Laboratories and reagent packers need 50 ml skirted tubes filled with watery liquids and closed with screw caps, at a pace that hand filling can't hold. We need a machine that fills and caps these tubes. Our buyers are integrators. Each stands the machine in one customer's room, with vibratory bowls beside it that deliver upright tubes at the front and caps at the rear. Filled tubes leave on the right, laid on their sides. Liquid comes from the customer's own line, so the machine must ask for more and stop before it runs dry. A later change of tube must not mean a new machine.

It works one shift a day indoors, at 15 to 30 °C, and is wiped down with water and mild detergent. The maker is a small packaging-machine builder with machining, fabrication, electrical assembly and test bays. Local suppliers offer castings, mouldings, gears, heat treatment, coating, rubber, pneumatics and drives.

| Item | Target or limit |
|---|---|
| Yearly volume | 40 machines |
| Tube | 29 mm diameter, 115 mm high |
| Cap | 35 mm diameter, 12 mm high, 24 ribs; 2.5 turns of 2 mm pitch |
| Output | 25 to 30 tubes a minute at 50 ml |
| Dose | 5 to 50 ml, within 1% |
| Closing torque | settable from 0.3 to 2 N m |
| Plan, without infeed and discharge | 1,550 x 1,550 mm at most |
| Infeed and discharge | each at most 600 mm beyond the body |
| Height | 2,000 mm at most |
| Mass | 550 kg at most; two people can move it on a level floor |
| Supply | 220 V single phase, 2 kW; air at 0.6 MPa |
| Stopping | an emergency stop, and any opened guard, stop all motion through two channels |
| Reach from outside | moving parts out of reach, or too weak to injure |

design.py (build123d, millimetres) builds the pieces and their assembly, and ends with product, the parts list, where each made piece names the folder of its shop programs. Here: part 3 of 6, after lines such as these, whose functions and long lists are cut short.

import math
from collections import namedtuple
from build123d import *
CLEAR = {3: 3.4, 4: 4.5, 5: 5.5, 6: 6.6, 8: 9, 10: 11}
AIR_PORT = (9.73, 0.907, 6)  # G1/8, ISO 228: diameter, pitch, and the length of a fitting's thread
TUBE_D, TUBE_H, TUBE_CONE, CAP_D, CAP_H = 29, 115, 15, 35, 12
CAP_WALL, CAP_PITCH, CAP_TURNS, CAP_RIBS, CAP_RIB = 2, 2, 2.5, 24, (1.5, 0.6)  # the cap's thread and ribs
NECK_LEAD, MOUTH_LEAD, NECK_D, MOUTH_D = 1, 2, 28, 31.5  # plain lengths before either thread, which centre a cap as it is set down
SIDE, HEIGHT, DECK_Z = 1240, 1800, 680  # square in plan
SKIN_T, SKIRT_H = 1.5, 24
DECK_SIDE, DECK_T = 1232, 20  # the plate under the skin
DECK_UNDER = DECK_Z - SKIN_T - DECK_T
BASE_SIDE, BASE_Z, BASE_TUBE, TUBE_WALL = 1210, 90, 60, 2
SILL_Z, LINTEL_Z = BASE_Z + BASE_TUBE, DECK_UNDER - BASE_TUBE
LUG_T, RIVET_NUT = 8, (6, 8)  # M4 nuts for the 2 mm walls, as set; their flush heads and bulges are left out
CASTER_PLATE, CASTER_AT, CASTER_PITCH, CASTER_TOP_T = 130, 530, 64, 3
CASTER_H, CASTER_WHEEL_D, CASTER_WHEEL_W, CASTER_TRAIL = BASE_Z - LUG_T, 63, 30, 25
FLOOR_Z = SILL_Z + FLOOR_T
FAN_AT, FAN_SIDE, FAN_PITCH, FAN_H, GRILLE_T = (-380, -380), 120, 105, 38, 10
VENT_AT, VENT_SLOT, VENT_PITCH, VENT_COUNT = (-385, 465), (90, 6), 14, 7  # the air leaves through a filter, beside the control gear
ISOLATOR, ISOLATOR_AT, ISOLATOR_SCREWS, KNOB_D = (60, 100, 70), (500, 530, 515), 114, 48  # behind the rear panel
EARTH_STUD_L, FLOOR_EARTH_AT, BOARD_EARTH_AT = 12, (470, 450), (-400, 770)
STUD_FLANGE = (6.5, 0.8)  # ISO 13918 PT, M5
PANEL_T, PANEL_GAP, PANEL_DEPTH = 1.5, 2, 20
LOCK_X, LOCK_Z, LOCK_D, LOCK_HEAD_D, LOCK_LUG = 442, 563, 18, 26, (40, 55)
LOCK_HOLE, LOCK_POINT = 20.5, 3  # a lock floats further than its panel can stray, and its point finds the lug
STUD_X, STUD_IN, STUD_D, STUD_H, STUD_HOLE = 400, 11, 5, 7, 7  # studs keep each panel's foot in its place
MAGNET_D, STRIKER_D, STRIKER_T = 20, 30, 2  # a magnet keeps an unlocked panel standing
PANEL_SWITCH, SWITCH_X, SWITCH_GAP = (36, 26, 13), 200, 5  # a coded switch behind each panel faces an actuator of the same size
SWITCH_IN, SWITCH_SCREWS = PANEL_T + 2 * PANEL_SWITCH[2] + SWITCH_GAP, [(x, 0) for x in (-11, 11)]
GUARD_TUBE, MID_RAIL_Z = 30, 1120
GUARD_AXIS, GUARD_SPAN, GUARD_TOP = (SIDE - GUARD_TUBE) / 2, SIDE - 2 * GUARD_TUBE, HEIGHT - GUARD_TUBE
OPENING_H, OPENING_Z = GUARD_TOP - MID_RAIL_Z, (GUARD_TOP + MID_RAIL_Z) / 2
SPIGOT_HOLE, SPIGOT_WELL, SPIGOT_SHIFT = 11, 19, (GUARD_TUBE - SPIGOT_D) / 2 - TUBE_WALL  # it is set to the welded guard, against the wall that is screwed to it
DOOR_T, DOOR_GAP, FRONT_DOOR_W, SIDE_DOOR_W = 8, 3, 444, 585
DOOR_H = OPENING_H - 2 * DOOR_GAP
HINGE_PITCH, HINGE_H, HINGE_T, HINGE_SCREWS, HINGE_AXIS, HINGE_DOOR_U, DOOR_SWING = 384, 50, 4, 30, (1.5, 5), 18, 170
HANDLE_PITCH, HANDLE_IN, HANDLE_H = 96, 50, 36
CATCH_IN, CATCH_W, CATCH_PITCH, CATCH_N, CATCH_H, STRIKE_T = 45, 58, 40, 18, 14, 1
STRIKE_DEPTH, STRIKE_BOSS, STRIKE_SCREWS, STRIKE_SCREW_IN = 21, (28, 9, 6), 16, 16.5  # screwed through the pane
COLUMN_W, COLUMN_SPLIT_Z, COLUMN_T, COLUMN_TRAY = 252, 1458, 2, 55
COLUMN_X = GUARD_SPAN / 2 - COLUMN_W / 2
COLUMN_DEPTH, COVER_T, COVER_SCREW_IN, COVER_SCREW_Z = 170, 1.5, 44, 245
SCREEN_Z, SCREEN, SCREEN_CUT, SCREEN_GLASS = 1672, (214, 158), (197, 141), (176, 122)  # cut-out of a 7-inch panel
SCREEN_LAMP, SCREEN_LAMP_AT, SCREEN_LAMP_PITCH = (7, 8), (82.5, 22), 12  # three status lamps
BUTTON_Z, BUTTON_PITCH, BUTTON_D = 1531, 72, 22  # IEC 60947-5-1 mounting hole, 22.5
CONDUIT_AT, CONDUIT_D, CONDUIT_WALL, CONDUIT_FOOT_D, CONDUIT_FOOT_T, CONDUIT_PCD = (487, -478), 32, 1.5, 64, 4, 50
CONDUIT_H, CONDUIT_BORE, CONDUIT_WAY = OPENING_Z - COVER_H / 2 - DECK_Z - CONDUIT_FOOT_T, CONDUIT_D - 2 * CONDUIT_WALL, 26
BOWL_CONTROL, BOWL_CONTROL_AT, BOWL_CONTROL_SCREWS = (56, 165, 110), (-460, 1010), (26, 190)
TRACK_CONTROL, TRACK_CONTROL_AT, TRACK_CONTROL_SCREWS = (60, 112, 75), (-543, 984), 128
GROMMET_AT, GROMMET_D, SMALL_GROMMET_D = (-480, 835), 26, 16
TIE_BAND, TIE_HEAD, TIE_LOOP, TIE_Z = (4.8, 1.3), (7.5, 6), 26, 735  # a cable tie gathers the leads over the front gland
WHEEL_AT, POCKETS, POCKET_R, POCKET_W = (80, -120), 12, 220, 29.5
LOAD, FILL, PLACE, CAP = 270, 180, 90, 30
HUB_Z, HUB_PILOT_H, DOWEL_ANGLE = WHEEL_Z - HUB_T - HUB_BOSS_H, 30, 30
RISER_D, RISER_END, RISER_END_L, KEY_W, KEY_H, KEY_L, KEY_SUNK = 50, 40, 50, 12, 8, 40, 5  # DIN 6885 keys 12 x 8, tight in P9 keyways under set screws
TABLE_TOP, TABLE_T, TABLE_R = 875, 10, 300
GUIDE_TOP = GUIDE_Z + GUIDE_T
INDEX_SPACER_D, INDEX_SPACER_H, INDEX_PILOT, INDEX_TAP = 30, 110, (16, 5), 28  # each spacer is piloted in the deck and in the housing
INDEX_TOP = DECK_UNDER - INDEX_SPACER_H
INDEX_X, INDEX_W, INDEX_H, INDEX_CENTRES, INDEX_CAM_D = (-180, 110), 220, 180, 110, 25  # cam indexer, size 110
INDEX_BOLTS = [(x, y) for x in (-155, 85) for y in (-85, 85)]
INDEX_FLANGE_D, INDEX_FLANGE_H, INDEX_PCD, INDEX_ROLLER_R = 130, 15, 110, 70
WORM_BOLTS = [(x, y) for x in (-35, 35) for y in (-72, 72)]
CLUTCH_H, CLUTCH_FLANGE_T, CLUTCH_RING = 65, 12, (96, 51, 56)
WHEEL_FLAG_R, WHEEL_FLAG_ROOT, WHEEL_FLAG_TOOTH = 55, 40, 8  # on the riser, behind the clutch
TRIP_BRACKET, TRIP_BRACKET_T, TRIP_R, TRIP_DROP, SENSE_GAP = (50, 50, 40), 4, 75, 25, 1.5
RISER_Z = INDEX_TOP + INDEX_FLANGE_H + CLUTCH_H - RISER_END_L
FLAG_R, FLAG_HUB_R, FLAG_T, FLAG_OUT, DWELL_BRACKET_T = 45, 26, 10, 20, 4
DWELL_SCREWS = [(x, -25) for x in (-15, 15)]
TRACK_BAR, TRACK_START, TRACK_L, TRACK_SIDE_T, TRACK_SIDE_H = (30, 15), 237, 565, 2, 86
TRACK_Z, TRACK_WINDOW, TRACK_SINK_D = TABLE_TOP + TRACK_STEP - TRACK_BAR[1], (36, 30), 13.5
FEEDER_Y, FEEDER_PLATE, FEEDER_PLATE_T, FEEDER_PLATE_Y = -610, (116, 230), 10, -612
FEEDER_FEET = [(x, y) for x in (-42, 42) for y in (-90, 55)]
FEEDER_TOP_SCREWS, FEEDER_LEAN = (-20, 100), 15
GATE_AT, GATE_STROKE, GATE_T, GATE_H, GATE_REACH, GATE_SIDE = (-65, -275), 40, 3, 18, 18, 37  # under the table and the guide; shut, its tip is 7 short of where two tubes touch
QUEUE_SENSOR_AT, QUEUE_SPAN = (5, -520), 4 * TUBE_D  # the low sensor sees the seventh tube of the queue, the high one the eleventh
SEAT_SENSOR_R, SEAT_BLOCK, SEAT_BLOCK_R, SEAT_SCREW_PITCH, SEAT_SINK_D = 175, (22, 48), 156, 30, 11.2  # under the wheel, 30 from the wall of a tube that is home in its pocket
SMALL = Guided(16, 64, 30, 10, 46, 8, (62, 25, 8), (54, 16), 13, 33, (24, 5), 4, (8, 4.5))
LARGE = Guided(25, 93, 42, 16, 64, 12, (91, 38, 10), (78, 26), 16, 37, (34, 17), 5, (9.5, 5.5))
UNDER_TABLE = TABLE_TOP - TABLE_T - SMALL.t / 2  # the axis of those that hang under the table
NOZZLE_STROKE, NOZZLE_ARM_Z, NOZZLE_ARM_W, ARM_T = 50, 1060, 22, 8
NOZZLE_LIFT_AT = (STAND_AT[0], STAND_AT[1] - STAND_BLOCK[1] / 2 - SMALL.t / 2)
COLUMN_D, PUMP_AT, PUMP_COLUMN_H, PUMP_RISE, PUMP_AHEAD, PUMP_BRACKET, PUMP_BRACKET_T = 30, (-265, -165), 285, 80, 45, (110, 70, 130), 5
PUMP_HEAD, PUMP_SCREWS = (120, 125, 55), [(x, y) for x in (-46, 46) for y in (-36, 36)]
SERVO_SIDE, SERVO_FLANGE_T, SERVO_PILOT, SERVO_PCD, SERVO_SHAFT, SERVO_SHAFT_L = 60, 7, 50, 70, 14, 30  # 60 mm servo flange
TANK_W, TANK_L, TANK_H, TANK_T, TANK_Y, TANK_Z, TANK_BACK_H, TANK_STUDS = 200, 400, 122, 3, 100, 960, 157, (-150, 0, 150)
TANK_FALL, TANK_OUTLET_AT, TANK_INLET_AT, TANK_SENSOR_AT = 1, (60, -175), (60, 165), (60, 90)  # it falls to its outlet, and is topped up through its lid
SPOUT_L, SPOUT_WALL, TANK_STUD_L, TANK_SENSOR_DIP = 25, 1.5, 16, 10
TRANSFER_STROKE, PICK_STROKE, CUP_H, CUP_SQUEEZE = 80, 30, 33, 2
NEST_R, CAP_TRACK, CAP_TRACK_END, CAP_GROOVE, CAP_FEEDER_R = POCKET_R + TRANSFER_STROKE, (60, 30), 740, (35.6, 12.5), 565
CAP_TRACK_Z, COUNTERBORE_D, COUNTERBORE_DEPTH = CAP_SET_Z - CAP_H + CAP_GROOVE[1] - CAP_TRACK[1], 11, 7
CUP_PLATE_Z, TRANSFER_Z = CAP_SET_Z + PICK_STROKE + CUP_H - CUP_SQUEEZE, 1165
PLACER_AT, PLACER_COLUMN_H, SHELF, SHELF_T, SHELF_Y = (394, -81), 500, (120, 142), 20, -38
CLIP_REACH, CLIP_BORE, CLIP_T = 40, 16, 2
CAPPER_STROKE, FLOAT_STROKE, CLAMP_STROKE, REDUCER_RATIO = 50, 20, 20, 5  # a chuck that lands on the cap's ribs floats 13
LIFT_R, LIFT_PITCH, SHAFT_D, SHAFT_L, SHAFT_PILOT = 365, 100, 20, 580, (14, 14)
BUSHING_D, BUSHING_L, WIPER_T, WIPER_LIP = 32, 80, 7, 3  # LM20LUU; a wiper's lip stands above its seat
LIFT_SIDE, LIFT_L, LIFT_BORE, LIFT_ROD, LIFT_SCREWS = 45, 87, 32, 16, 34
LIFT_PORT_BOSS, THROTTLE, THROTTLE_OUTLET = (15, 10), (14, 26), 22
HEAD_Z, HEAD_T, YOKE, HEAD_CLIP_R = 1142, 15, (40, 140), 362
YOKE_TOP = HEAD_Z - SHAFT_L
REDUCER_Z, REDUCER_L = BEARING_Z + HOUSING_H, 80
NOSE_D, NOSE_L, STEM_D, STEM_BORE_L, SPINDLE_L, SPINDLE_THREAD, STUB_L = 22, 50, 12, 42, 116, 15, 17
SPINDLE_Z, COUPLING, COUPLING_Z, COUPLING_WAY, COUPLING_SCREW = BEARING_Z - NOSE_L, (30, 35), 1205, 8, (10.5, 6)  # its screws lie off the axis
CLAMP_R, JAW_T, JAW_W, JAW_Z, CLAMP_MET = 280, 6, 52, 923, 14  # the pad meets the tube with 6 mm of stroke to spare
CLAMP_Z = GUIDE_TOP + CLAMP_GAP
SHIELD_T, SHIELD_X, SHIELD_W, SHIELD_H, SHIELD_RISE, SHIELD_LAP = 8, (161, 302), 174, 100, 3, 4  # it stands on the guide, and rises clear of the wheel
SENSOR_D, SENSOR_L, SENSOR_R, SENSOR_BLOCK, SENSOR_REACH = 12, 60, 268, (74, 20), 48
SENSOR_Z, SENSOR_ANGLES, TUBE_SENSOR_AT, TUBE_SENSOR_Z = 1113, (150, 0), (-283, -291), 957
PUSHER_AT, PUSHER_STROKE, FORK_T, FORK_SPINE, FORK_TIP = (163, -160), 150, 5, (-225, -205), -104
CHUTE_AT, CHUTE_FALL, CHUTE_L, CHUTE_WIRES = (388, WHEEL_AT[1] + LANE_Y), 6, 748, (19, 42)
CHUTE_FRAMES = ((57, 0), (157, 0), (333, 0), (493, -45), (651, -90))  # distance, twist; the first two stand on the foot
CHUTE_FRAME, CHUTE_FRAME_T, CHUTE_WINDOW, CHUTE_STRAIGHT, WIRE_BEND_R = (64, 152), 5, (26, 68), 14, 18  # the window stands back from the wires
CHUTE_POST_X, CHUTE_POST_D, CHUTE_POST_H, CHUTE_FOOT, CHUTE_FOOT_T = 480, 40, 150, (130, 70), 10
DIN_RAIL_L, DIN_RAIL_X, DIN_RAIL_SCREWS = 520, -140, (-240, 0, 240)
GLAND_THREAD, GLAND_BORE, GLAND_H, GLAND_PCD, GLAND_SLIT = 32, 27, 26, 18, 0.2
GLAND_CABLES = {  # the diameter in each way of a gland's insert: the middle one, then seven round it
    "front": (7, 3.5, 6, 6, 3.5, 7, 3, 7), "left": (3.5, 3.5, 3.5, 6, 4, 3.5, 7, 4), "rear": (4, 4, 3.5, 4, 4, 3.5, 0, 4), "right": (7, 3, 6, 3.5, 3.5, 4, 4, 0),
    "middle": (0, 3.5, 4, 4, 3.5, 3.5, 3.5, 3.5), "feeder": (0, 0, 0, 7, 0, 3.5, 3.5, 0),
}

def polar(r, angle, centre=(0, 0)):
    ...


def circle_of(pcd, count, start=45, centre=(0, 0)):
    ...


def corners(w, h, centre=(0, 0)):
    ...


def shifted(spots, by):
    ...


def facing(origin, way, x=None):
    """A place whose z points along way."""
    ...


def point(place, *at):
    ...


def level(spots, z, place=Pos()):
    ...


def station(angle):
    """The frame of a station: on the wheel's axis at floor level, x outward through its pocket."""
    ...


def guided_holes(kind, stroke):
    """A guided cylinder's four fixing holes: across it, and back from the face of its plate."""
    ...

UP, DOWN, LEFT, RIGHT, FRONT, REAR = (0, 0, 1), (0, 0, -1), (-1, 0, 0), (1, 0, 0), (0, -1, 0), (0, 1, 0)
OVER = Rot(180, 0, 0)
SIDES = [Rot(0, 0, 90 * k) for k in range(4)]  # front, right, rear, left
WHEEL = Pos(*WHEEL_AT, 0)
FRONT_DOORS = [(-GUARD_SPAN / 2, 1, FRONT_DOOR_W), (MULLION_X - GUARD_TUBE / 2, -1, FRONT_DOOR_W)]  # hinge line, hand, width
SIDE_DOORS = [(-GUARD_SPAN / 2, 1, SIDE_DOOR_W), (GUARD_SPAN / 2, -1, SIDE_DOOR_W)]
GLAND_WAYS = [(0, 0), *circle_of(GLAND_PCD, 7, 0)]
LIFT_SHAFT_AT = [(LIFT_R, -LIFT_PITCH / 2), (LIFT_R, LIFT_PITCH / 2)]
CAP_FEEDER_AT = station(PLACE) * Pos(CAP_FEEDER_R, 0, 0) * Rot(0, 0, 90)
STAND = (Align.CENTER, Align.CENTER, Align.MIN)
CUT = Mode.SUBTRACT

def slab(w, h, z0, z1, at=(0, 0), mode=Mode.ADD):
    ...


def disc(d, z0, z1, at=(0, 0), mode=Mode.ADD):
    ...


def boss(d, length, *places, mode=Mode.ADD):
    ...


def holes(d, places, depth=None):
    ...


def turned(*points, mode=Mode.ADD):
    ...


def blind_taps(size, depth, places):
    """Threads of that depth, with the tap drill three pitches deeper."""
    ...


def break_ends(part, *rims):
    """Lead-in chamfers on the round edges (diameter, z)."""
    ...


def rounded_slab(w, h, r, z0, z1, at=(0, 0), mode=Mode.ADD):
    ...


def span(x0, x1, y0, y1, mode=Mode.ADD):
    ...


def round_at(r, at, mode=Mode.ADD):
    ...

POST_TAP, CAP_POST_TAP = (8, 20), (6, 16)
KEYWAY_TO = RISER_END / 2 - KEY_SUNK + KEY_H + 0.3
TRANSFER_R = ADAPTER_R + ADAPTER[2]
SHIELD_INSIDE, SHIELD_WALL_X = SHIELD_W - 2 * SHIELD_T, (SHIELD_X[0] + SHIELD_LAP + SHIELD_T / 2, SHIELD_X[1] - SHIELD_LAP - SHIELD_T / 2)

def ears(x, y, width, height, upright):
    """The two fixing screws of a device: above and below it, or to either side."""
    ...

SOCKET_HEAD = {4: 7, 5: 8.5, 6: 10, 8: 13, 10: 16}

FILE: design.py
BUTTON_HEAD = {3: 5.7, 4: 7.6, 5: 9.5, 6: 10.5}
HEX_HEAD = {4: (7, 2.8), 6: (10, 4), 8: (13, 5.3), 10: (16, 6.4)}


def hexagon(flats, z0, z1, mode=Mode.ADD):
    with BuildSketch(Plane.XY.offset(z0), mode=Mode.PRIVATE) as outline:
        RegularPolygon(flats / 2, 6, major_radius=False)
    extrude(outline.sketch, z1 - z0, mode=mode)


def make_screw(standard, size, length):
    with BuildPart() as screw:
        disc(size, -length, 0)
        if standard == "ISO4762":
            disc(SOCKET_HEAD[size], 0, size)
            hexagon(0.8 * size, 0.45 * size, size, CUT)
        elif standard == "ISO7380":
            r, h = BUTTON_HEAD[size] / 2, 0.55 * size
            turned((0, 0), (r, 0), (r, 0.15 * h), (0.85 * r, 0.5 * h), (0.45 * r, h), (0, h))
            hexagon(0.6 * size, 0.3 * h, h, CUT)
        elif standard == "ISO4017":
            hexagon(HEX_HEAD[size][0], 0, HEX_HEAD[size][1])
        elif standard == "ISO10642":
            turned((0, 0), (1.12 * size, 0), (size / 2, -0.62 * size), (0, -0.62 * size))
            hexagon(0.65 * size, -0.4 * size, 0, CUT)
        else:
            hexagon(0.5 * size, -0.45 * size, 0, CUT)
    return screw.part


def make_nut(size, flats, height):
    with BuildPart() as nut:
        hexagon(flats, 0, height)
        holes(size, [(0, 0)])
    return nut.part


def make_ring(d, bore, height):
    with BuildPart() as ring:
        disc(d, 0, height)
        holes(bore, [(0, 0)])
    return ring.part


def make_pin(d, length):
    with BuildPart() as pin:
        disc(d, 0, length)
        break_ends(pin, (d, 0), (d, length))
    return pin.part


def make_weld_stud(length):
    with BuildPart() as stud:
        disc(STUD_FLANGE[0], 0, STUD_FLANGE[1])
        disc(5, 0, length)
        break_ends(stud, (5, length))
    return stud.part


def make_grooved_pin(d, length, z0, z1):
    with BuildPart() as pin:
        add(make_pin(d, length))
        disc(d + 0.05, z0, z1)  # over the ridges of its grooves
    return pin.part


def make_o_ring(bore, cord):
    with BuildPart() as ring:
        Torus((bore + cord) / 2, cord / 2)
    return ring.part


def make_wiper(d, shaft, height):
    """Its rubber-covered case is oversize for the bore. Its lip points up and grips the shaft with its top edge, so that liquid runs off outward."""
    outer, lip, top = d / 2 + 0.25, shaft / 2 - 0.2, height + WIPER_LIP
    with BuildPart() as wiper:
        turned((outer - 1.2, 0), (outer, 0), (outer, height), (lip + 3, height + 0.5), (lip + 0.8, top - 0.4), (lip, top), (lip + 1.2, height - 1),
               (lip + 2, height - 2), (outer - 1.2, height - 2))
    return wiper.part


def make_lip_seal(d, shaft, height):
    """Its case is oversize for the bore. The main lip points up, at the grease; the lower lip keeps wash water out."""
    outer, lip = d / 2 + 0.25, shaft / 2 - 0.2
    with BuildPart() as seal:
        turned((lip, 0), (outer, 0), (outer, height), (outer - 1.2, height), (outer - 1.2, 2), (lip + 2, 2), (lip + 1.2, height - 1), (lip, height - 2), (lip + 1, 2))
    return seal.part


def make_plug(d):
    with BuildPart() as plug:
        disc(d + 0.3, -12, 0)
        disc(d + 3, 0, 2)
    return plug.part


def make_cable_tie():
    (w, t), (head_w, head_h) = TIE_BAND, TIE_HEAD
    with BuildPart() as tie:
        disc(TIE_LOOP + 2 * t, -w / 2, w / 2)
        slab(head_h, head_w, -head_w / 2, head_w / 2, ((TIE_LOOP + head_h) / 2, 0))
        holes(TIE_LOOP, [(0, 0)])
    return tie.part


def make_ring_nut():
    with BuildPart() as nut:
        turned((SPINDLE_THREAD / 2, 0), (10.5, 0), (12, 1), (12, 8.6), (SPINDLE_THREAD / 2, 8.6))
        with PolarLocations(12, 4):
            Box(4, 4, 12, mode=CUT)
    return nut.part


def make_rivet_nut():
    with BuildPart() as nut:
        disc(RIVET_NUT[0], -RIVET_NUT[1], 0)
        holes(4, [(0, 0)])
    return nut.part


def make_key():
    with BuildPart() as key:
        with BuildSketch():
            SlotOverall(KEY_L, KEY_W)
        extrude(amount=KEY_H)
    return key.part


WING_SCREW_L = 12


def make_wing_screw():
    with BuildPart() as screw:
        disc(5, -WING_SCREW_L, 0)
        disc(10, 0, 6)
        with BuildSketch(Plane.XZ):
            Polygon((-5, 1), (5, 1), (13, 9), (10, 14), (0, 6), (-10, 14), (-13, 9), align=None)
        extrude(amount=1.2, both=True)
    return screw.part


def make_knurled_nut():
    with BuildPart() as nut:
        disc(10, 0, 6.5)
        disc(20, 6.5, 11.5)
        holes(5, [(0, 0)])
    return nut.part


def make_standoff(length):
    with BuildPart() as standoff:
        hexagon(10, 0, length)
        disc(6, length, length + 12)
        disc(6, 0, 14, mode=CUT)
    return standoff.part


def make_cable_clip():
    """The leads pass upright through its cushioned loop."""
    with BuildPart() as clip:
        with BuildSketch():
            SlotCenterPoint((CLIP_REACH / 2, 0), (0, 0), 14)
        extrude(amount=CLIP_T)
        disc(CLIP_BORE + 6, 0, 14, (CLIP_REACH, 0))
        holes(CLIP_BORE, [(CLIP_REACH, 0)])
        holes(CLEAR[6], [(0, 0)])
    return clip.part


# ---------------------------------------------------------------- cabinet and guard fittings
CASTER_AXLE = (CASTER_TRAIL, 0, CASTER_WHEEL_D / 2 - CASTER_H)


def make_caster_fork():
    x, _, z = CASTER_AXLE
    with BuildPart() as fork:
        rounded_slab(84, 84, 8, -CASTER_TOP_T, 0)
        holes(CLEAR[6], corners(CASTER_PITCH, CASTER_PITCH))
        disc(56, -16, -CASTER_TOP_T)
        with BuildSketch(Plane.XZ):
            Polygon((-24, -16), (34, -16), (x + 11, z - 4), (x, z - 10), (x - 11, z - 4), (-24, -26), align=None)
        extrude(amount=CASTER_WHEEL_W / 2 + 4, both=True)
        slab(120, CASTER_WHEEL_W + 2, -CASTER_H, -19, mode=CUT)
        boss(10, CASTER_WHEEL_W + 16, facing((x, -CASTER_WHEEL_W / 2 - 8, z), REAR))
        with BuildSketch(Plane.XZ):  # brake pedal
            Polygon((-20, -16), (-20, -19), (-46, -21), (-62, -52), (-80, -54), (-80, -51), (-64, -49), (-48, -18), align=None)
        extrude(amount=13, both=True)
    return fork.part


def make_caster_wheel():
    with BuildPart() as wheel:
        Cylinder(CASTER_WHEEL_D / 2, CASTER_WHEEL_W)
        fillet(wheel.edges().filter_by(GeomType.CIRCLE), 4)
        holes(10.1, [(0, 0)])
    return wheel.part


def make_panel_lock():
    """A captive screw lock for a key; its barrel seats on the lug."""
    with BuildPart() as lock:
        turned((0, 4), (LOCK_HEAD_D / 2 - 3, 4), (LOCK_HEAD_D / 2, 1), (LOCK_HEAD_D / 2, 0), (LOCK_D / 2, 0), (LOCK_D / 2, -PANEL_DEPTH),
               (4, -PANEL_DEPTH), (4, -PANEL_DEPTH - LUG_T), (2, -PANEL_DEPTH - LUG_T - LOCK_POINT), (0, -PANEL_DEPTH - LUG_T - LOCK_POINT))
        disc(13, -3, 4, mode=CUT)
        slab(6, 6, -3, 3)
    return lock.part


MAGNET_H = PANEL_DEPTH - PANEL_T - STRIKER_T


def make_panel_magnet():
    with BuildPart() as magnet:
        disc(MAGNET_D, 0, MAGNET_H)
        disc(8, -10, 0)
    return magnet.part


def make_striker():
    with BuildPart() as striker:
        disc(STRIKER_D, 0, STRIKER_T)
    return striker.part


def make_panel_switch(bore):
    """The switch has clearance holes, and its actuator tapped ones."""
    w, h, t = PANEL_SWITCH
    with BuildPart() as case:
        rounded_slab(w, h, 2, 0, t)
        holes(bore, SWITCH_SCREWS)
    return case.part


def hinge_leaf(u0, u1, screw_u, knuckles):
    u, n = HINGE_AXIS
    rounded_slab(u1 - u0, HINGE_H, 3, 0, HINGE_T, ((u0 + u1) / 2, 0))
    for v0, v1 in knuckles:
        boss(2 * n - 0.4, v1 - v0, facing((u, v0, n), REAR))
        slab(7, v1 - v0, 1, HINGE_T, (u + math.copysign(3.5, screw_u), (v0 + v1) / 2))
    holes(CLEAR[4], [(screw_u, s * HINGE_SCREWS / 2) for s in (-1, 1)])


def make_frame_leaf():
    with BuildPart() as leaf:
        hinge_leaf(-24, -4, -GUARD_TUBE / 2, [(-HINGE_H / 2, -10), (10, HINGE_H / 2)])
        boss(5, HINGE_H, facing((HINGE_AXIS[0], -HINGE_H / 2, HINGE_AXIS[1]), REAR))
    return leaf.part


def make_door_leaf():
    with BuildPart() as leaf:
        hinge_leaf(7, 27, HINGE_DOOR_U, [(-9.9, 9.9)])
        boss(5.1, HINGE_H, facing((HINGE_AXIS[0], -HINGE_H / 2, HINGE_AXIS[1]), REAR), mode=CUT)
    return leaf.part


def make_handle():
    outer, inner = HANDLE_PITCH / 2 + 8, HANDLE_PITCH / 2 - 7
    with BuildPart() as handle:
        with BuildSketch(Plane.YZ) as bow:
            Polygon((-outer, 0), (-outer, 18), (-inner + 4, HANDLE_H), (inner - 4, HANDLE_H), (outer, 18), (outer, 0),
                    (inner, 0), (inner, 16), (inner - 9, HANDLE_H - 10), (-inner + 9, HANDLE_H - 10), (-inner, 16), (-inner, 0), align=None)
            fillet([v for v in bow.vertices() if v.Y > 1], 6)
        extrude(amount=8, both=True)
        boss(6, 12, *[(0, s * HANDLE_PITCH / 2) for s in (-1, 1)], mode=CUT)
    return handle.part


def make_catch():
    with BuildPart() as catch:
        rounded_slab(CATCH_W, 2 * (CATCH_N - DOOR_T - STRIKE_T), 2, 0, CATCH_H)
        holes(CLEAR[4], [(s * CATCH_PITCH / 2, 0) for s in (-1, 1)])
    return catch.part


STRIKE_FACES = [facing((s * STRIKE_SCREWS / 2, -DOOR_T / 2 - STRIKE_T, -STRIKE_SCREW_IN), FRONT) for s in (-1, 1)]


def make_strike():
    """It straddles the pane's edge; its screws run from outside into a tapped boss."""
    back, (boss_w, boss_h, boss_t) = DOOR_T / 2 + STRIKE_T, STRIKE_BOSS
    with BuildPart() as strike:
        slab(CATCH_W, 2 * back, -STRIKE_DEPTH, STRIKE_T)
        slab(boss_w, boss_t, -STRIKE_DEPTH, boss_h - STRIKE_DEPTH, (0, back + boss_t / 2))
        slab(CATCH_W, DOOR_T, -STRIKE_DEPTH, 0, mode=CUT)
        holes(4, STRIKE_FACES)
        holes(CLEAR[4], STRIKE_FACES, 2 * STRIKE_T)
    return strike.part


SCREEN_LAMPS = shifted([(0, k * SCREEN_LAMP_PITCH) for k in (-1, 0, 1)], SCREEN_LAMP_AT)


def make_touch_screen():
    with BuildPart() as case:
        rounded_slab(*SCREEN, 4, 0, 6)
        chamfer(case.edges().group_by(Axis.Z)[-1], 2)
        rounded_slab(SCREEN_CUT[0] - 1, SCREEN_CUT[1] - 1, 2, -39, 0)
        slab(*SCREEN_GLASS, 4, 6, (0, 6), CUT)
        for at in SCREEN_LAMPS:
            slab(*SCREEN_LAMP, 4, 5.5, at)
        for x, y in corners(SCREEN_CUT[0] - 1, 80):
            slab(8, 8, -14, -10, (x, y), CUT)
    return case.part


def make_screen_glass():
    with BuildPart() as glass:
        slab(*SCREEN_GLASS, 4, 5.5, (0, 6))
        slab(154, 86, 5.2, 5.5, (0, 2), CUT)
        for at in SCREEN_LAMPS:
            slab(*SCREEN_LAMP, 4, 5.5, at, CUT)
    return glass.part


def make_screen_clip():
    with BuildPart() as clip:
        slab(9, 14, -18, -COLUMN_T, (4.5, 0))
        slab(3.5, 7.6, -14, -10, (-1.75, 0))
    return clip.part


LEGEND_T, BARREL_L = 1.5, 20


def make_legend(round_d=None):
    with BuildPart() as plate:
        with BuildSketch():
            Circle((round_d or 34) / 2)
            if not round_d:
                span(-17, 17, 0, 34)
        extrude(amount=LEGEND_T)
        if not round_d:
            slab(28, 12, LEGEND_T - 0.5, LEGEND_T, (0, 25), CUT)  # the label's window
        holes(BUTTON_D + 0.3, [(0, 0)])
    return plate.part


def make_button(kind):
    with BuildPart() as button:
        disc(BUTTON_D, -BARREL_L, 0)
        disc(29, 0, 8)
        if kind == "push":
            disc(22, 8, 11)
        elif kind == "turn":
            with Locations(Rot(0, 0, 45)):
                Box(7, 27, 24, align=STAND)
        else:
            turned((0, 8), (10, 8), (10, 18), (20, 21), (20, 28), (15, 32), (0, 34))
    return button.part


def make_contact_block():
    with BuildPart() as block:
        rounded_slab(30, 40, 3, -45, 0)
        disc(BUTTON_D, -BARREL_L, 0, mode=CUT)
    return block.part


BOWL_LEADS, TRACK_LEADS, LEAD_GLAND = ((10, 45), (-10, 60), (12, 80)), ((12, 45), (-18, 55), (18, 22)), (13, 8)


def lead_glands(height, leads):
    boss(*LEAD_GLAND, *[facing((x, -height / 2, z), FRONT) for x, z in leads])


def make_bowl_control():
    w, h, depth = BOWL_CONTROL
    with BuildPart() as case:
        rounded_slab(w - 10, BOWL_CONTROL_SCREWS[1] + 16, 4, 0, 2)
        rounded_slab(w, h, 2, 2, depth - 6)
        holes(CLEAR[4], corners(*BOWL_CONTROL_SCREWS), 3)
        lead_glands(h, BOWL_LEADS)
    return case.part


def make_bowl_control_face():
    w, h, depth = BOWL_CONTROL
    with BuildPart() as face:
        rounded_slab(w, h, 2, depth - 6, depth)
        slab(40, 16, depth - 2, depth, (0, 48), CUT)
        with Locations((0, 2, depth)), GridLocations(20, 19, 2, 3):
            Box(14, 12, 2)
    return face.part


def make_bowl_control_display():
    with BuildPart() as display:
        slab(40, 16, BOWL_CONTROL[2] - 2, BOWL_CONTROL[2] - 0.5, (0, 48))
    return display.part


def make_track_control():
    w, h, depth = TRACK_CONTROL
    with BuildPart() as case:
        rounded_slab(24, TRACK_CONTROL_SCREWS + 14, 4, 0, 2)
        rounded_slab(w, h, 3, 2, depth)
        holes(CLEAR[4], [(0, s * TRACK_CONTROL_SCREWS / 2) for s in (-1, 1)], 3)
        lead_glands(h, TRACK_LEADS)
        boss(6, 1.5, *level(corners(w - 12, h - 12), depth))  # the face's screws
        boss(7, 3, Pos(-12, -40, depth))  # lamp
        slab(14, 10, depth, depth + 4, (9, -40))  # switch
    return case.part


def make_control_knob():
    with BuildPart() as knob:
        Cone(11, 9, 14, align=STAND)
    return knob.part


def make_grommet(d, t):
    r = d / 2
    with BuildPart() as grommet:
        turned((r - 3, 3), (r + 3, 3), (r + 3, 0), (r, 0), (r, -t), (r + 1, -t), (r - 1, -t - 3), (r - 3, -t - 3))
    return grommet.part


def make_conduit_bush():
    with BuildPart() as bush:
        disc(CONDUIT_BORE - 0.5, -SKIN_T, CONDUIT_FOOT_T + 1)
        disc(CONDUIT_WAY - 0.3, -DECK_T - SKIN_T - 2, 0)
        holes(CONDUIT_WAY - 4, [(0, 0)])
    return bush.part


def make_gland(thread, flats, height, bore, length):
    with BuildPart() as gland:
        disc(thread, -length, 0)
        hexagon(flats, 0, 4)
        turned((0, 4), (flats / 2, 4), (flats / 2, height - 6), (flats / 2 - 2.5, height), (0, height))
        holes(bore, [(0, 0)])
    return gland.part


def make_gland_insert(gland):
    """It is slit to each way, and is laid round leads whose plugs have passed the open gland."""
    with BuildPart() as insert:
        disc(GLAND_BORE + 0.4, GLAND_H - 14, GLAND_H - 2)
        for d, at in zip(GLAND_CABLES[gland], GLAND_WAYS):
            if d:
                holes(d, [at])
                with Locations(Pos(*at) * Rot(0, 0, math.degrees(math.atan2(at[1], at[0])))):
                    Box(GLAND_BORE, GLAND_SLIT, GLAND_H, align=(Align.MIN, Align.CENTER, Align.MIN), mode=CUT)
    return insert.part


def make_socket(plug_d):
    with BuildPart() as socket:
        disc(16, -12, 0)
        disc(22, 0, 14)
        disc(plug_d, 3, 14, mode=CUT)
    return socket.part


def make_fan():
    with BuildPart() as fan:
        rounded_slab(FAN_SIDE, FAN_SIDE, 6, 0, FAN_H)
        holes(FAN_SIDE - 5, [(0, 0)])
        disc(46, 0, FAN_H - 4)
        with PolarLocations(0, 2, 45):
            Box(FAN_SIDE, 5, 4, align=STAND)
        with Locations((0, 0, FAN_H / 2)), PolarLocations(38, 7):
            Box(36, 26, 1.5, rotation=(35, 0, 0))
        holes(CLEAR[4], corners(FAN_PITCH, FAN_PITCH))
    return fan.part


def make_filter_grille():
    """Its mat lies behind the louvres."""
    with BuildPart() as grille:
        rounded_slab(FAN_SIDE, FAN_SIDE, 6, 0, GRILLE_T)
        with GridLocations(VENT_PITCH, 0, VENT_COUNT, 1):
            Box(VENT_SLOT[1], VENT_SLOT[0], GRILLE_T, align=STAND, mode=CUT)
        holes(CLEAR[4], corners(FAN_PITCH, FAN_PITCH))
    return grille.part


# ---------------------------------------------------------------- drives
def guided_back(kind, stroke):
    return -kind.nose - kind.dead - stroke


def guided_ports(kind, stroke):
    return [(kind.w / 2 + 14, 0, z) for z in (-kind.nose - 10, guided_back(kind, stroke) + 10)]


def guided_seats(kind, stroke, way):
    """Where the heads of its screws bear, on the side toward way * y."""
    return [facing((x, way * (kind.t / 2 - kind.seat[1]), z), (0, way, 0)) for x, z in guided_holes(kind, stroke)]


def make_guided_body(kind, stroke, way):
    """The rods run out toward +z; the plate's face is at z = 0 when they are in."""
    front, back = -kind.nose, guided_back(kind, stroke)
    with BuildPart() as body:
        rounded_slab(kind.w, kind.t, 2, back, front)
        holes(kind.rod + 0.06, [(s * kind.rod_pitch / 2, 0) for s in (-1, 1)])
        disc(kind.piston_rod + 0.06, front - 8, front, mode=CUT)
        disc(kind.bore, front - 20 - stroke, front - 8, mode=CUT)
        holes(CLEAR[kind.screw], guided_seats(kind, stroke, way))
        boss(*kind.seat, *guided_seats(kind, stroke, way), mode=CUT)
        for s in (-1, 1):  # grooves of the reed switches
            slab(4.4, 6, back, front, (0, s * kind.t / 2), CUT)
        boss(10, 14, *[facing((x - 14, 0, z), RIGHT) for x, _, z in guided_ports(kind, stroke)])
    return body.part


def make_guided_rods(kind, stroke):
    (w, t, thick), piston = kind.plate, -kind.nose - 20 - stroke
    with BuildPart() as rods:
        rounded_slab(w, t, 2, -thick, 0)
        for s in (-1, 1):
            disc(kind.rod, guided_back(kind, stroke) + (1 if stroke <= 100 else -45), -thick, (s * kind.rod_pitch / 2, 0))
        disc(kind.piston_rod, piston, -thick)
        disc(kind.bore - 0.06, piston, piston + 12)
        holes(5, corners(*kind.taps), thick)
    return rods.part


LIFT_PORTS = [facing((LIFT_SIDE / 2 + LIFT_PORT_BOSS[1], 0, z), RIGHT, REAR) for z in (-12, 12 - LIFT_L)]  # down, and up through the check valve
LIFT_PILOT = (LIFT_SIDE / 2 + 16, 0, 32 - LIFT_L)
LIFT_PISTON, LIFT_TAP = -LIFT_L + 10 + CAPPER_STROKE, 13


def make_lift_body():
    with BuildPart() as body:
        rounded_slab(LIFT_SIDE, LIFT_SIDE, 4, -LIFT_L, 0)
        disc(LIFT_BORE, -LIFT_L + 10, LIFT_PISTON + 14, mode=CUT)
        disc(LIFT_ROD + 0.06, -LIFT_L, LIFT_PISTON, mode=CUT)
        holes(CLEAR[5], corners(LIFT_SCREWS, LIFT_SCREWS))
        boss(*LIFT_PORT_BOSS, *[at * OVER for at in LIFT_PORTS])
        holes(AIR_PORT[0], LIFT_PORTS, AIR_PORT[2] + 2)
        boss(12, 16, facing(LIFT_PILOT, LEFT))
        boss(6, 2, *[facing((0, LIFT_SIDE / 2, z), REAR) for z in (-6, 6 - LIFT_L)])  # needles of the two air cushions
    return body.part


def make_throttle():
    """One needle meters the air out of the cylinder and the other meters it in. The hose enters along x."""
    d, h = THROTTLE
    with BuildPart() as throttle:
        disc(AIR_PORT[0], -AIR_PORT[2], 0)
        hexagon(d - 1, 0, 4)
        disc(d, 4, h)
        boss(10, THROTTLE_OUTLET, facing((0, 0, h / 2), RIGHT))
        boss(7, 7, Pos(0, 0, h), facing((1 - d / 2, 0, h / 2), LEFT))  # the needles' knobs
    return throttle.part


def make_lift_rod():
    with BuildPart() as rod:
        disc(LIFT_ROD, YOKE_TOP - DECK_UNDER, LIFT_PISTON)
        disc(LIFT_BORE - 0.06, LIFT_PISTON, LIFT_PISTON + 14)
        disc(8, YOKE_TOP - DECK_UNDER, YOKE_TOP - DECK_UNDER + LIFT_TAP, mode=CUT)
    return rod.part


def make_lift_shaft():
    pilot, top = SHAFT_PILOT[0] - 0.02, SHAFT_L + SHAFT_PILOT[1]
    with BuildPart() as shaft:
        disc(SHAFT_D - 0.02, 0, SHAFT_L)
        disc(pilot, SHAFT_L, top)
        break_ends(shaft, (SHAFT_D - 0.02, 0), (pilot, top))
        blind_taps(*POST_TAP, [OVER, Pos(0, 0, top)])
    return shaft.part


def make_servo(length):
    """The flange's face is at z = 0, the shaft points to -z and the plugs to +x."""
    with BuildPart() as case:
        rounded_slab(SERVO_SIDE, SERVO_SIDE, 4, 0, length)
        for at in corners(SERVO_SIDE - 6, SERVO_SIDE - 6):
            slab(16, 16, SERVO_FLANGE_T, length, at, CUT)
        disc(SERVO_PILOT, -3, 0)
        for x, _, z in servo_plugs(length):
            slab(14, 20, z - 8, z + 8, (x - 7, 0))
        disc(31, 14, length - 34, mode=CUT)
        disc(SERVO_SHAFT + 0.05, -3, length - 20, mode=CUT)
        holes(CLEAR[5], circle_of(SERVO_PCD, 4))
    return case.part


def servo_plugs(length):
    return [(SERVO_SIDE / 2 + 14, 0, length - back) for back in (40, 12)]  # power, encoder


def make_servo_rotor(length):
    with BuildPart() as rotor:
        disc(SERVO_SHAFT, -SERVO_SHAFT_L, length - 21)
        disc(30, 14.1, length - 34.1)
        slab(5, 5, -SERVO_SHAFT_L, -8, (SERVO_SHAFT / 2 - 0.5, 0))
    return rotor.part


def keyed_bore(d, width, to, z0, z1):
    disc(d, z0, z1, mode=CUT)
    slab(to, width, z0, z1, (to / 2, 0), CUT)


def make_reducer_case():
    with BuildPart() as case:
        disc(SERVO_PILOT, -3, 0)
        rounded_slab(SERVO_SIDE, SERVO_SIDE, 4, 0, 10)
        disc(SERVO_SIDE - 1, 10, REDUCER_L - 25)
        rounded_slab(SERVO_SIDE, SERVO_SIDE, 4, REDUCER_L - 25, REDUCER_L)
        disc(SERVO_SHAFT + 0.05, -3, 20, mode=CUT)
        disc(44, 20, 36, mode=CUT)
        disc(28.1, 36, REDUCER_L, mode=CUT)
        disc(40.1, 43.9, 52.1, mode=CUT)
        disc(SERVO_PILOT + 0.04, REDUCER_L - 4, REDUCER_L, mode=CUT)
        holes(5, level(circle_of(SERVO_PCD, 4), 0), 10)
        holes(5, level(circle_of(SERVO_PCD, 4), REDUCER_L), 12)
    return case.part


def make_reducer_output():
    with BuildPart() as carrier:
        disc(SERVO_SHAFT, -35, 20.1)
        disc(43.9, 20.1, 35.9)
        disc(11, 24, 36, mode=CUT)
    return carrier.part


def make_reducer_input():
    with BuildPart() as sun:
        disc(10, 25, 40)
        disc(28, 40, REDUCER_L - 8)
        disc(40, 44, 52)  # input bearing
        keyed_bore(SERVO_SHAFT, 5, SERVO_SHAFT / 2 + 2.2, REDUCER_L - SERVO_SHAFT_L - 1, REDUCER_L)
    return sun.part


def make_coupling():
    d, length = COUPLING
    with BuildPart() as coupling:
        disc(d, 0, length)
        disc(STEM_D, 0, length, mode=CUT)
        disc(SERVO_SHAFT, length / 2, length, mode=CUT)
        for z in (11, length - 12):
            turned((d / 2 - 3, z), (d / 2, z), (d / 2, z + 1), (d / 2 - 3, z + 1), mode=CUT)
        boss(7, d, *[facing((4, COUPLING_SCREW[0], z), RIGHT) for z in (COUPLING_SCREW[1], length - COUPLING_SCREW[1])], mode=CUT)
    return coupling.part


PUMP_PORTS = [(s * (PUMP_HEAD[0] / 2 + 8), -20, PUMP_HEAD[2] / 2) for s in (-1, 1)]


def make_pump_head():
    w, h, depth = PUMP_HEAD
    with BuildPart() as head:
        with BuildSketch() as outline:
            Rectangle(w, h)
            fillet(outline.vertices().group_by(Axis.Y)[-1], 40)
            fillet(outline.vertices().group_by(Axis.Y)[0], 6)
        extrude(amount=depth)
        fillet(head.edges().group_by(Axis.Z)[-1], 3)
        slab(70, 10, depth, depth + 8, (0, 14))  # lever that opens the hose bed
        boss(15, 10, *[facing(at, (-at[0], 0, 0)) for at in PUMP_PORTS])
        disc(80, 4, depth - 8, mode=CUT)
        disc(24, 0, 4, mode=CUT)
        holes(CLEAR[5], PUMP_SCREWS)
        holes(7, circle_of(SERVO_PCD, 4), 1.5)
    return head.part


def make_pump_rotor():
    depth = PUMP_HEAD[2]
    with BuildPart() as rotor:
        disc(23.9, 1, depth - 8.1)
        disc(70, 4.1, 8)
        disc(70, depth - 12, depth - 8.1)
        boss(16, depth - 20, *level(circle_of(58, 6), 8))
        keyed_bore(SERVO_SHAFT, 5, SERVO_SHAFT / 2 + 2.2, 0, SERVO_SHAFT_L - PUMP_BRACKET_T + 1)
    return rotor.part


CAM_AXIS = (-INDEX_CENTRES, 0, -INDEX_H / 2)
WORM_FACE = facing((CAM_AXIS[0], -INDEX_W / 2, CAM_AXIS[2]), FRONT, RIGHT)
DWELL_FACE = Pos(CAM_AXIS[0], INDEX_W / 2, -INDEX_H)


def make_indexer_housing():
    length, middle = INDEX_X[1] - INDEX_X[0], (sum(INDEX_X) / 2, 0)
    with BuildPart() as housing:
        rounded_slab(length, INDEX_W, 8, -INDEX_H, 0, middle)
        rounded_slab(length - 40, INDEX_W - 50, 20, -INDEX_H + 22, -32, middle, CUT)
        disc(100.06, -32, 0, mode=CUT)
        disc(50.06, -INDEX_H + 8, -INDEX_H + 22, mode=CUT)
        holes(INDEX_CAM_D + 0.06, [facing(CAM_AXIS, FRONT)])
        holes(10, level(INDEX_BOLTS, 0), INDEX_TAP)
        holes(INDEX_PILOT[0], level(INDEX_BOLTS, 0), INDEX_PILOT[1] + 1)
        holes(8, level(WORM_BOLTS, 0, WORM_FACE), 18)
        holes(6, level(DWELL_SCREWS, 0, DWELL_FACE), 14)
        boss(28, 6, facing((INDEX_X[1], 0, -INDEX_H / 2), RIGHT))  # oil sight glass
        boss(18, 8, *[facing((INDEX_X[1], 50, z), RIGHT) for z in (-35, 35 - INDEX_H)])  # filler and drain
    return housing.part


def make_indexer_turret():
    with BuildPart() as turret:
        disc(50, -INDEX_H + 8.1, -INDEX_H / 2)
        disc(100, -INDEX_H / 2 - 20, 0.1)
        disc(INDEX_FLANGE_D, 0.1, INDEX_FLANGE_H)
        disc(RISER_END, INDEX_FLANGE_H, INDEX_FLANGE_H + 8)
        boss(19, INDEX_ROLLER_R, *[Rot(0, 0, k * 360 / POCKETS) * facing((0, 0, CAM_AXIS[2]), RIGHT) for k in range(POCKETS)])
        holes(8, level(circle_of(INDEX_PCD, 6, 30), INDEX_FLANGE_H), 14)
    return turret.part


def make_indexer_camshaft():
    with BuildPart() as shaft:
        disc(INDEX_CAM_D, -INDEX_W / 2 - FLAG_OUT - FLAG_T - 5, INDEX_W / 2 + 105)
        with BuildSketch(Plane.XZ):  # the globoidal cam's waist follows the turret's rollers
            span(0, 48, -34, 34)
            round_at(INDEX_ROLLER_R + 1, (INDEX_CENTRES, 0), CUT)
        revolve(axis=Axis.Z)
        for s in (-1, 1):
            disc(40, s * 80 - 4.9, s * 80 + 4.9)
        slab(8, 8, INDEX_W / 2 + 20, INDEX_W / 2 + 100, (INDEX_CAM_D / 2 - 1, 0))
    return shaft.part


MOTOR_AXIS, MOTOR_TERMINALS = (-50, 70), (-165, 29, 70)


def make_gearmotor():
    y, z = MOTOR_AXIS
    with BuildPart() as case:
        rounded_slab(110, 170, 10, 0, 10)
        rounded_slab(100, 114, 12, 10, 110, (0, -7))
        for d, start, length in ((60, 50, 15), (120, 65, 12), (100, 77, 150), (118, 227, 45)):
            boss(d, length, facing((-start, y, z), LEFT))
        with Locations(facing((-85, y, z), LEFT)), PolarLocations(52, 16):
            Box(10, 3, 142, align=STAND)
        slab(80, 46, z - 38, z + 38, (-125, MOTOR_TERMINALS[1]))
        slab(60, 20, z - 28, z + 28, (-125, y + 52))
        holes(40.06, [(0, 0)])
        disc(76, z - 15, z + 15, mode=CUT)
        holes(CLEAR[8], WORM_BOLTS)
    return case.part


def make_worm_wheel():
    with BuildPart() as wheel:
        disc(40, 10, 110)
        disc(75, MOTOR_AXIS[1] - 14.9, MOTOR_AXIS[1] + 14.9)
        keyed_bore(INDEX_CAM_D, 8, INDEX_CAM_D / 2 + 3.3, 0, 110)
    return wheel.part


CLUTCH_SCREW_Z, CLUTCH_D = CLUTCH_H - 22, 90


def make_clutch():
    with BuildPart() as clutch:
        disc(INDEX_FLANGE_D, 0, CLUTCH_FLANGE_T)
        disc(CLUTCH_D, 0, CLUTCH_H)
        disc(*CLUTCH_RING)
        disc(RISER_END + 0.04, 0, 9, mode=CUT)
        keyed_bore(RISER_END, KEY_W, KEYWAY_TO, CLUTCH_H - RISER_END_L - 1, CLUTCH_H)
        holes(CLEAR[8], circle_of(INDEX_PCD, 6, 30))
        boss(8, CLUTCH_D, facing((0, 0, CLUTCH_SCREW_Z), RIGHT), mode=CUT)
    return clutch.part


FEEDER_H, FEEDER_COIL = TRACK_Z - DECK_Z - FEEDER_PLATE_T, (14, -46, 74)


def make_feeder():
    lean = math.tan(math.radians(FEEDER_LEAN))
    with BuildPart() as feeder:
        slab(60, 200, 0, 35)
        for y in {y for _, y in FEEDER_FEET}:
            slab(100, 20, 0, 8, (0, y))
        slab(44, 210, FEEDER_H - 15, FEEDER_H, (0, 10))
        with BuildSketch(Plane.YZ):  # two packs of leaf springs
            for y in (-58, 96):
                Polygon((y, 20), (y + 6, 20), (y + 6 - 140 * lean, 160), (y - 140 * lean, 160), align=None)
        extrude(amount=20, both=True)
        with BuildSketch(Plane.YZ):  # cover over the armature
            Polygon((-70, 114), (60, 114), (60 - 50 * lean, 164), (-70 - 50 * lean, 164), align=None)
        extrude(amount=33, both=True)
        boss(72, 52, facing(FEEDER_COIL, REAR))
        slab(30, 52, 30, FEEDER_COIL[2], (FEEDER_COIL[0], FEEDER_COIL[1] + 26))
        boss(14, 8, *[facing((0, y - 4 - (z - 20) * lean, z), (0, 1, lean)) for y in (-58,) for z in (45, 100)])
        holes(CLEAR[6], FEEDER_FEET, 9)
        holes(6, level([(0, y) for y in FEEDER_TOP_SCREWS], FEEDER_H), 12)
    return feeder.part


def make_feeder_coil():
    with BuildPart() as coil:
        boss(76, 14, facing((FEEDER_COIL[0], FEEDER_COIL[1] + 52, FEEDER_COIL[2]), REAR))
    return coil.part


CUP_PORT = (0, -16, -14)


def make_cup_stem():
    with BuildPart() as stem:
        disc(6, 0, 7)
        disc(12, 13 - CUP_H, 0)
        boss(8, -CUP_PORT[1], facing((0, 0, CUP_PORT[2]), FRONT))
    return stem.part


def make_suction_cup():
    with BuildPart() as cup:
        turned(*[(r, z - CUP_H) for r, z in ((1.5, 13), (6, 13), (6, 11), (8, 9), (5, 6), (10, 0), (9, 0), (1.5, 4))])
    return cup.part


def make_sensor(d=SENSOR_D, length=SENSOR_L):
    with BuildPart() as sensor:
        disc(d, 0, length - 8)
        disc(d - 2, length - 8, length)
    return sensor.part


# ---------------------------------------------------------------- control gear
def make_din_rail():
    with BuildPart() as rail:
        with BuildSketch(Plane.YZ):  # EN 60715, 35 x 7.5
            span(-13.5, 13.5, 0, 7.5)
            span(-17.5, 17.5, 6.5, 7.5)
            span(-12.5, 12.5, 1, 7.5, CUT)
        extrude(amount=DIN_RAIL_L / 2, both=True)
        holes(CLEAR[4], [(x, 0) for x in DIN_RAIL_SCREWS])
    return rail.part


def make_module(width, height, depth):
    with BuildPart() as module:
        slab(width, height, 2, 0.75 * depth + 8)
        slab(width, 45, 2, depth)
        slab(width, 35, 6.5, 7.5, mode=CUT)
        slab(width, 33.8, 2, 6.5, mode=CUT)
        with Locations((0, 0, 0.75 * depth + 8)), GridLocations(12, height - 8, width // 12, 2):
            Box(6, 4, 8, mode=CUT)
    return module.part


def make_device(width, height, depth, upright):
    """A case with two fixing ears and a ribbed front."""
    with BuildPart() as case:
        rounded_slab(*((20, height + 26) if upright else (width + 26, 20)), 3, 0, 3)
        rounded_slab(width, height, 3, 0, depth)
        with Locations((0, 0, depth)), GridLocations(26, 0, max(width // 26, 1), 1):
            Box(18, 0.7 * height, 10)
        holes(CLEAR[4], ears(0, 0, width, height, upright))
    return case.part


def make_isolator():
    with BuildPart() as case:
        rounded_slab(20, ISOLATOR_SCREWS + 12, 3, 0, 3)
        rounded_slab(*ISOLATOR[:2], 6, 0, ISOLATOR[2])
        holes(CLEAR[4], [(0, s * ISOLATOR_SCREWS / 2) for s in (-1, 1)])
    return case.part


def make_isolator_knob():
    with BuildPart() as knob:
        disc(KNOB_D, 0, 8)
        rounded_slab(12, 46, 5, 8, 26)
    return knob.part

def make_tube():
    r = TUBE_D / 2
    with BuildPart() as tube:
        turned((0, 1), (2.5, 1), (r - 1, TUBE_CONE - 1), (r - 1, 0), (r, 0), (r, TUBE_H - NECK_LEAD), (NECK_D / 2, TUBE_H), (r - 2, TUBE_H), (r - 2, TUBE_H - CAP_H),
               (r - 1, TUBE_H - CAP_H - 2), (r - 1, TUBE_CONE + 0.5), (2, 2), (0, 2))
    return tube.part


def make_cap():
    with BuildPart() as cap:
        disc(CAP_D - 2 * CAP_RIB[1], -CAP_H, 0)
        with Locations((0, 0, -CAP_H)), PolarLocations(CAP_D / 2 - CAP_RIB[1], CAP_RIBS):
            Box(2 * CAP_RIB[1], CAP_RIB[0], CAP_H - 1, align=STAND)
        turned((0, -CAP_H), (MOUTH_D / 2, -CAP_H), (TUBE_D / 2, MOUTH_LEAD - CAP_H), (TUBE_D / 2, -CAP_WALL), (0, -CAP_WALL), mode=CUT)
    return cap.part


# ---------------------------------------------------------------- where things stand
def outside(side, x, z, inset=0, half=SIDE / 2, hand=1):
    """On a side of the machine, z pointing out of it."""
    return side * facing((x, inset - half, z), FRONT, (hand, 0, 0))


def inside(side, x, z, half=SIDE / 2):
    """On a side of the machine, z pointing into it."""
    return side * facing((x, -half, z), REAR, LEFT)


def from_below(spots, z, place=Pos()):
    return [at * OVER for at in level(spots, z, place)]


FACE = SIDES[0]
DOORS = [(outside(side, x, OPENING_Z, hand=hand), hand, w) for side in SIDES for x, hand, w in (FRONT_DOORS if side is FACE else SIDE_DOORS)]
HINGES = [at * Pos(0, s * HINGE_PITCH / 2, 0) for at, _, _ in DOORS for s in (-1, 1)]
HANDLES = [at * Pos(DOOR_GAP + w - HANDLE_IN, 0, 0) for at, _, w in DOORS]


def at_catches(doors, up, v, n, way):
    return [at * facing((DOOR_GAP + w - CATCH_IN, up * hand * v, -n), (0, way * up * hand, 0), (way * up * hand, 0, 0)) for at, hand, w in doors]


TOP_CATCHES, LOW_CATCHES = at_catches(DOORS, 1, OPENING_H / 2, CATCH_N, -1), at_catches(DOORS[2:], -1, OPENING_H / 2, CATCH_N, -1)
TOP_STRIKES, LOW_STRIKES = at_catches(DOORS, 1, DOOR_H / 2, DOOR_T / 2, 1), at_catches(DOORS[2:], -1, DOOR_H / 2, DOOR_T / 2, 1)
PANES = [at * Pos(DOOR_GAP, 0, 0) * (Pos(0, 0, -DOOR_T) if hand > 0 else OVER) for at, hand, _ in DOORS]
CASTER_PLATES = level(corners(2 * CASTER_AT, 2 * CASTER_AT), CASTER_H)
CASTERS = [at * Rot(0, 0, turn) for at, turn in zip(CASTER_PLATES, (0, 270, 90, 180))]
POST_FEET = [side * Pos(-GUARD_AXIS, -GUARD_AXIS, DECK_Z) for side in SIDES]
SPIGOTS = [at * Pos(0, SPIGOT_SHIFT, 0) for at in POST_FEET]
MAGNETS = [outside(side, 0, LOCK_Z, PANEL_DEPTH, BASE_SIDE / 2) for side in SIDES]
PANEL_SWITCHES = [outside(side, SWITCH_X, LOCK_Z, SWITCH_IN, BASE_SIDE / 2) for side in SIDES]
PANEL_STUDS = [side * Pos(s * STUD_X, STUD_IN - BASE_SIDE / 2, SILL_Z) for side in SIDES for s in (-1, 1)]
SCREEN_AT = outside(FACE, COLUMN_X, SCREEN_Z)
BUTTONS = [outside(FACE, COLUMN_X + k * BUTTON_PITCH, BUTTON_Z) for k in (-1, 0, 1)]
COVER = outside(FACE, COLUMN_X, OPENING_Z, COLUMN_DEPTH)
BOWL_BOX, TRACK_BOX, GROMMET = (outside(FACE, *at) for at in (BOWL_CONTROL_AT, TRACK_CONTROL_AT, GROMMET_AT))
HATCH_AT = COVER * Rot(0, 180, 0)
MAIN_SWITCH = facing(ISOLATOR_AT, REAR, LEFT)
EARTH_STUDS = [Pos(*FLOOR_EARTH_AT, FLOOR_Z), inside(FACE, *BOARD_EARTH_AT, SIDE / 2 - COLUMN_T)]
INDEXER = WHEEL * Pos(0, 0, INDEX_TOP)
CLUTCH, RISER, HUB = INDEXER * Pos(0, 0, INDEX_FLANGE_H), WHEEL * Pos(0, 0, RISER_Z), WHEEL * Pos(0, 0, HUB_Z)
WORM_BOX = INDEXER * WORM_FACE
FLAG = INDEXER * facing((CAM_AXIS[0], INDEX_W / 2 + FLAG_OUT, CAM_AXIS[2]), REAR, LEFT)
WHEEL_FLAG = CLUTCH * Pos(0, 0, CLUTCH_H)
TRIP = Pos(*polar(TRIP_R, 90, WHEEL_AT), DECK_UNDER) * Rot(0, 180, 0)
KEY_TOP = RISER_END / 2 - KEY_SUNK + KEY_H
TRACK = station(LOAD) * Pos(TRACK_START, 0, TRACK_Z)
FEEDERS = [Pos(WHEEL_AT[0], FEEDER_Y, DECK_Z + FEEDER_PLATE_T), CAP_FEEDER_AT * Pos(0, 0, CAP_TRACK_Z - FEEDER_H)]  # tubes, caps
GATE, PUSHER = WHEEL * facing((*GATE_AT, UNDER_TABLE), RIGHT, FRONT), WHEEL * facing((*PUSHER_AT, UNDER_TABLE), RIGHT, REAR)
NOZZLE_LIFT = facing((*NOZZLE_LIFT_AT, NOZZLE_ARM_Z + ARM_T), DOWN, LEFT)
PUMP_BASE = Pos(*PUMP_AT, DECK_Z + PUMP_COLUMN_H)
PUMP = PUMP_BASE * facing((0, -PUMP_AHEAD, PUMP_RISE), FRONT, RIGHT)
PUMP_SERVO = PUMP * Pos(0, 0, -PUMP_BRACKET_T) * Rot(0, 180, 0)
TANK = Pos(-GUARD_SPAN / 2 + TANK_W / 2, TANK_Y, TANK_Z) * Rot(TANK_FALL, 0, 0)
TANK_STUD_AT = [facing((-GUARD_SPAN / 2, TANK_Y + y, MID_RAIL_Z - GUARD_TUBE / 2), RIGHT) for y in TANK_STUDS]
PLACER, CAPPER = station(PLACE), station(CAP)
TRANSFER = PLACER * facing((TRANSFER_R, 0, TRANSFER_Z), LEFT, FRONT)
PICK = PLACER * facing((NEST_R, 0, CUP_PLATE_Z + ARM_T), DOWN, FRONT)
CUP = PLACER * Pos(NEST_R, 0, CUP_PLATE_Z)
CLAMP = CAPPER * facing((CLAMP_R, 0, CLAMP_Z + LARGE.t / 2), LEFT, FRONT)
SHIELD_SIDES = [CAPPER * facing((0, s * (SHIELD_W - SHIELD_T) / 2, GUIDE_TOP), FRONT, RIGHT) for s in (-1, 1)]
SHIELD_WALLS = [CAPPER * facing((x, 0, GUIDE_TOP), RIGHT, REAR) for x in SHIELD_WALL_X]
LIFT = CAPPER * Pos(LIFT_R, 0, DECK_UNDER)
THROTTLES = [LIFT * at for at in LIFT_PORTS]
CYLINDERS = {  # place, kind, stroke, and the side that its screws come from
    "Gate": (GATE, SMALL, GATE_STROKE, 1), "Nozzle": (NOZZLE_LIFT, SMALL, NOZZLE_STROKE, -1), "Transfer": (TRANSFER, SMALL, TRANSFER_STROKE, 1),
    "Pick": (PICK, SMALL, PICK_STROKE, 1), "Clamp": (CLAMP, LARGE, CLAMP_STROKE, 1), "Pusher": (PUSHER, SMALL, PUSHER_STROKE, -1),
}
TOWERS = level(LIFT_SHAFT_AT, DECK_Z, CAPPER)
SPINDLE = CAPPER * Pos(POCKET_R, 0, 0)
CAPPER_SERVO = SPINDLE * Pos(0, 0, REDUCER_Z + REDUCER_L)
VEE = CAPPER * Pos(POCKET_R + CLAMP_MET, 0, JAW_Z)
HEAD_CLIP, PLACER_CLIP = CAPPER * Pos(HEAD_CLIP_R, 0, HEAD_Z + HEAD_T), PLACER * Pos(*PLACER_AT, DECK_Z + PLACER_COLUMN_H) * Rot(0, 0, -90)
CHUTE_DROP = point(Rot(0, CHUTE_FALL, 0), CHUTE_FRAMES[1][0] + CHUTE_FRAME_T / 2, 0, -CHUTE_FRAME[1] / 2)[2]
CHUTE = Pos(*CHUTE_AT, DECK_Z + CHUTE_POST_H + CHUTE_FOOT_T - CHUTE_DROP) * Rot(0, CHUTE_FALL, 0)
CHUTE_FRAME_AT = [CHUTE * Rot(-twist, 0, 0) * facing((at, 0, 0), RIGHT, REAR) for at, twist in CHUTE_FRAMES]
TUBE_SEEN = Vector(polar(POCKET_R, FILL + 360 / POCKETS, WHEEL_AT)) - Vector(TUBE_SENSOR_AT)  # the pocket before the nozzle
TUBE_SENSOR_AIM = math.degrees(math.atan2(TUBE_SEEN.Y, TUBE_SEEN.X) + math.asin(SENSOR_REACH / 2 / TUBE_SEEN.length))
SENSOR_BLOCKS = [*[station(a) * Pos(SENSOR_R - SENSOR_REACH / 2, 0, SENSOR_Z) * Rot(0, 0, 180) for a in SENSOR_ANGLES],
                 *[Pos(*at, TUBE_SENSOR_Z) * Rot(0, 0, aim - 90) * Pos(SENSOR_REACH / 2, 0, 0) for at, aim in ((TUBE_SENSOR_AT, TUBE_SENSOR_AIM), (QUEUE_SENSOR_AT, 0))]]
DWELL_REACH, TRIP_REACH, IN_BLOCK = INDEX_H / 2 - FLAG_R - SENSE_GAP, TRIP_R - WHEEL_FLAG_R - SENSE_GAP, (SENSOR_L + SENSOR_BLOCK[1]) / 2
CAP_COVER_Z, SENSOR_NUT_H = CAP_TRACK_Z + CAP_TRACK[1], 6
SENSORS = {  # the place of each one's face, and how far behind that its nut lies
    **{name: (at * Pos(SENSOR_REACH / 2, 0, -SENSOR_L / 2), IN_BLOCK) for name, at in zip(("level", "cap"), SENSOR_BLOCKS)},
    "tube": (SENSOR_BLOCKS[2] * facing((0, SENSOR_L / 2, 0), FRONT), IN_BLOCK),
    **{name: (SENSOR_BLOCKS[3] * facing((x, SENSOR_L / 2, 0), FRONT), IN_BLOCK) for name, x in (("low queue", 0), ("high queue", QUEUE_SPAN))},
    "dwell": (INDEXER * DWELL_FACE * facing((0, FLAG_OUT + FLAG_T / 2, DWELL_REACH), DOWN), DWELL_REACH + DWELL_BRACKET_T),
    "wheel": (TRIP * facing((0, -TRIP_REACH, TRIP_DROP), REAR), TRIP_REACH + TRIP_BRACKET_T),
    "seat": (station(LOAD) * facing((SEAT_SENSOR_R, 0, TABLE_TOP + SEAT_BLOCK[0] / 2), LEFT, REAR), SEAT_SENSOR_R - SEAT_BLOCK_R + SEAT_BLOCK[0] / 2),
    "tank": (TANK * Pos(*TANK_SENSOR_AT, TANK_H - TANK_SENSOR_DIP), TANK_SENSOR_DIP + SKIN_T),
}
SENSOR_NUTS = [*[at * Pos(0, 0, z) for at, z in SENSORS.values()], SENSORS["tank"][0] * Pos(0, 0, TANK_SENSOR_DIP - SENSOR_NUT_H)]
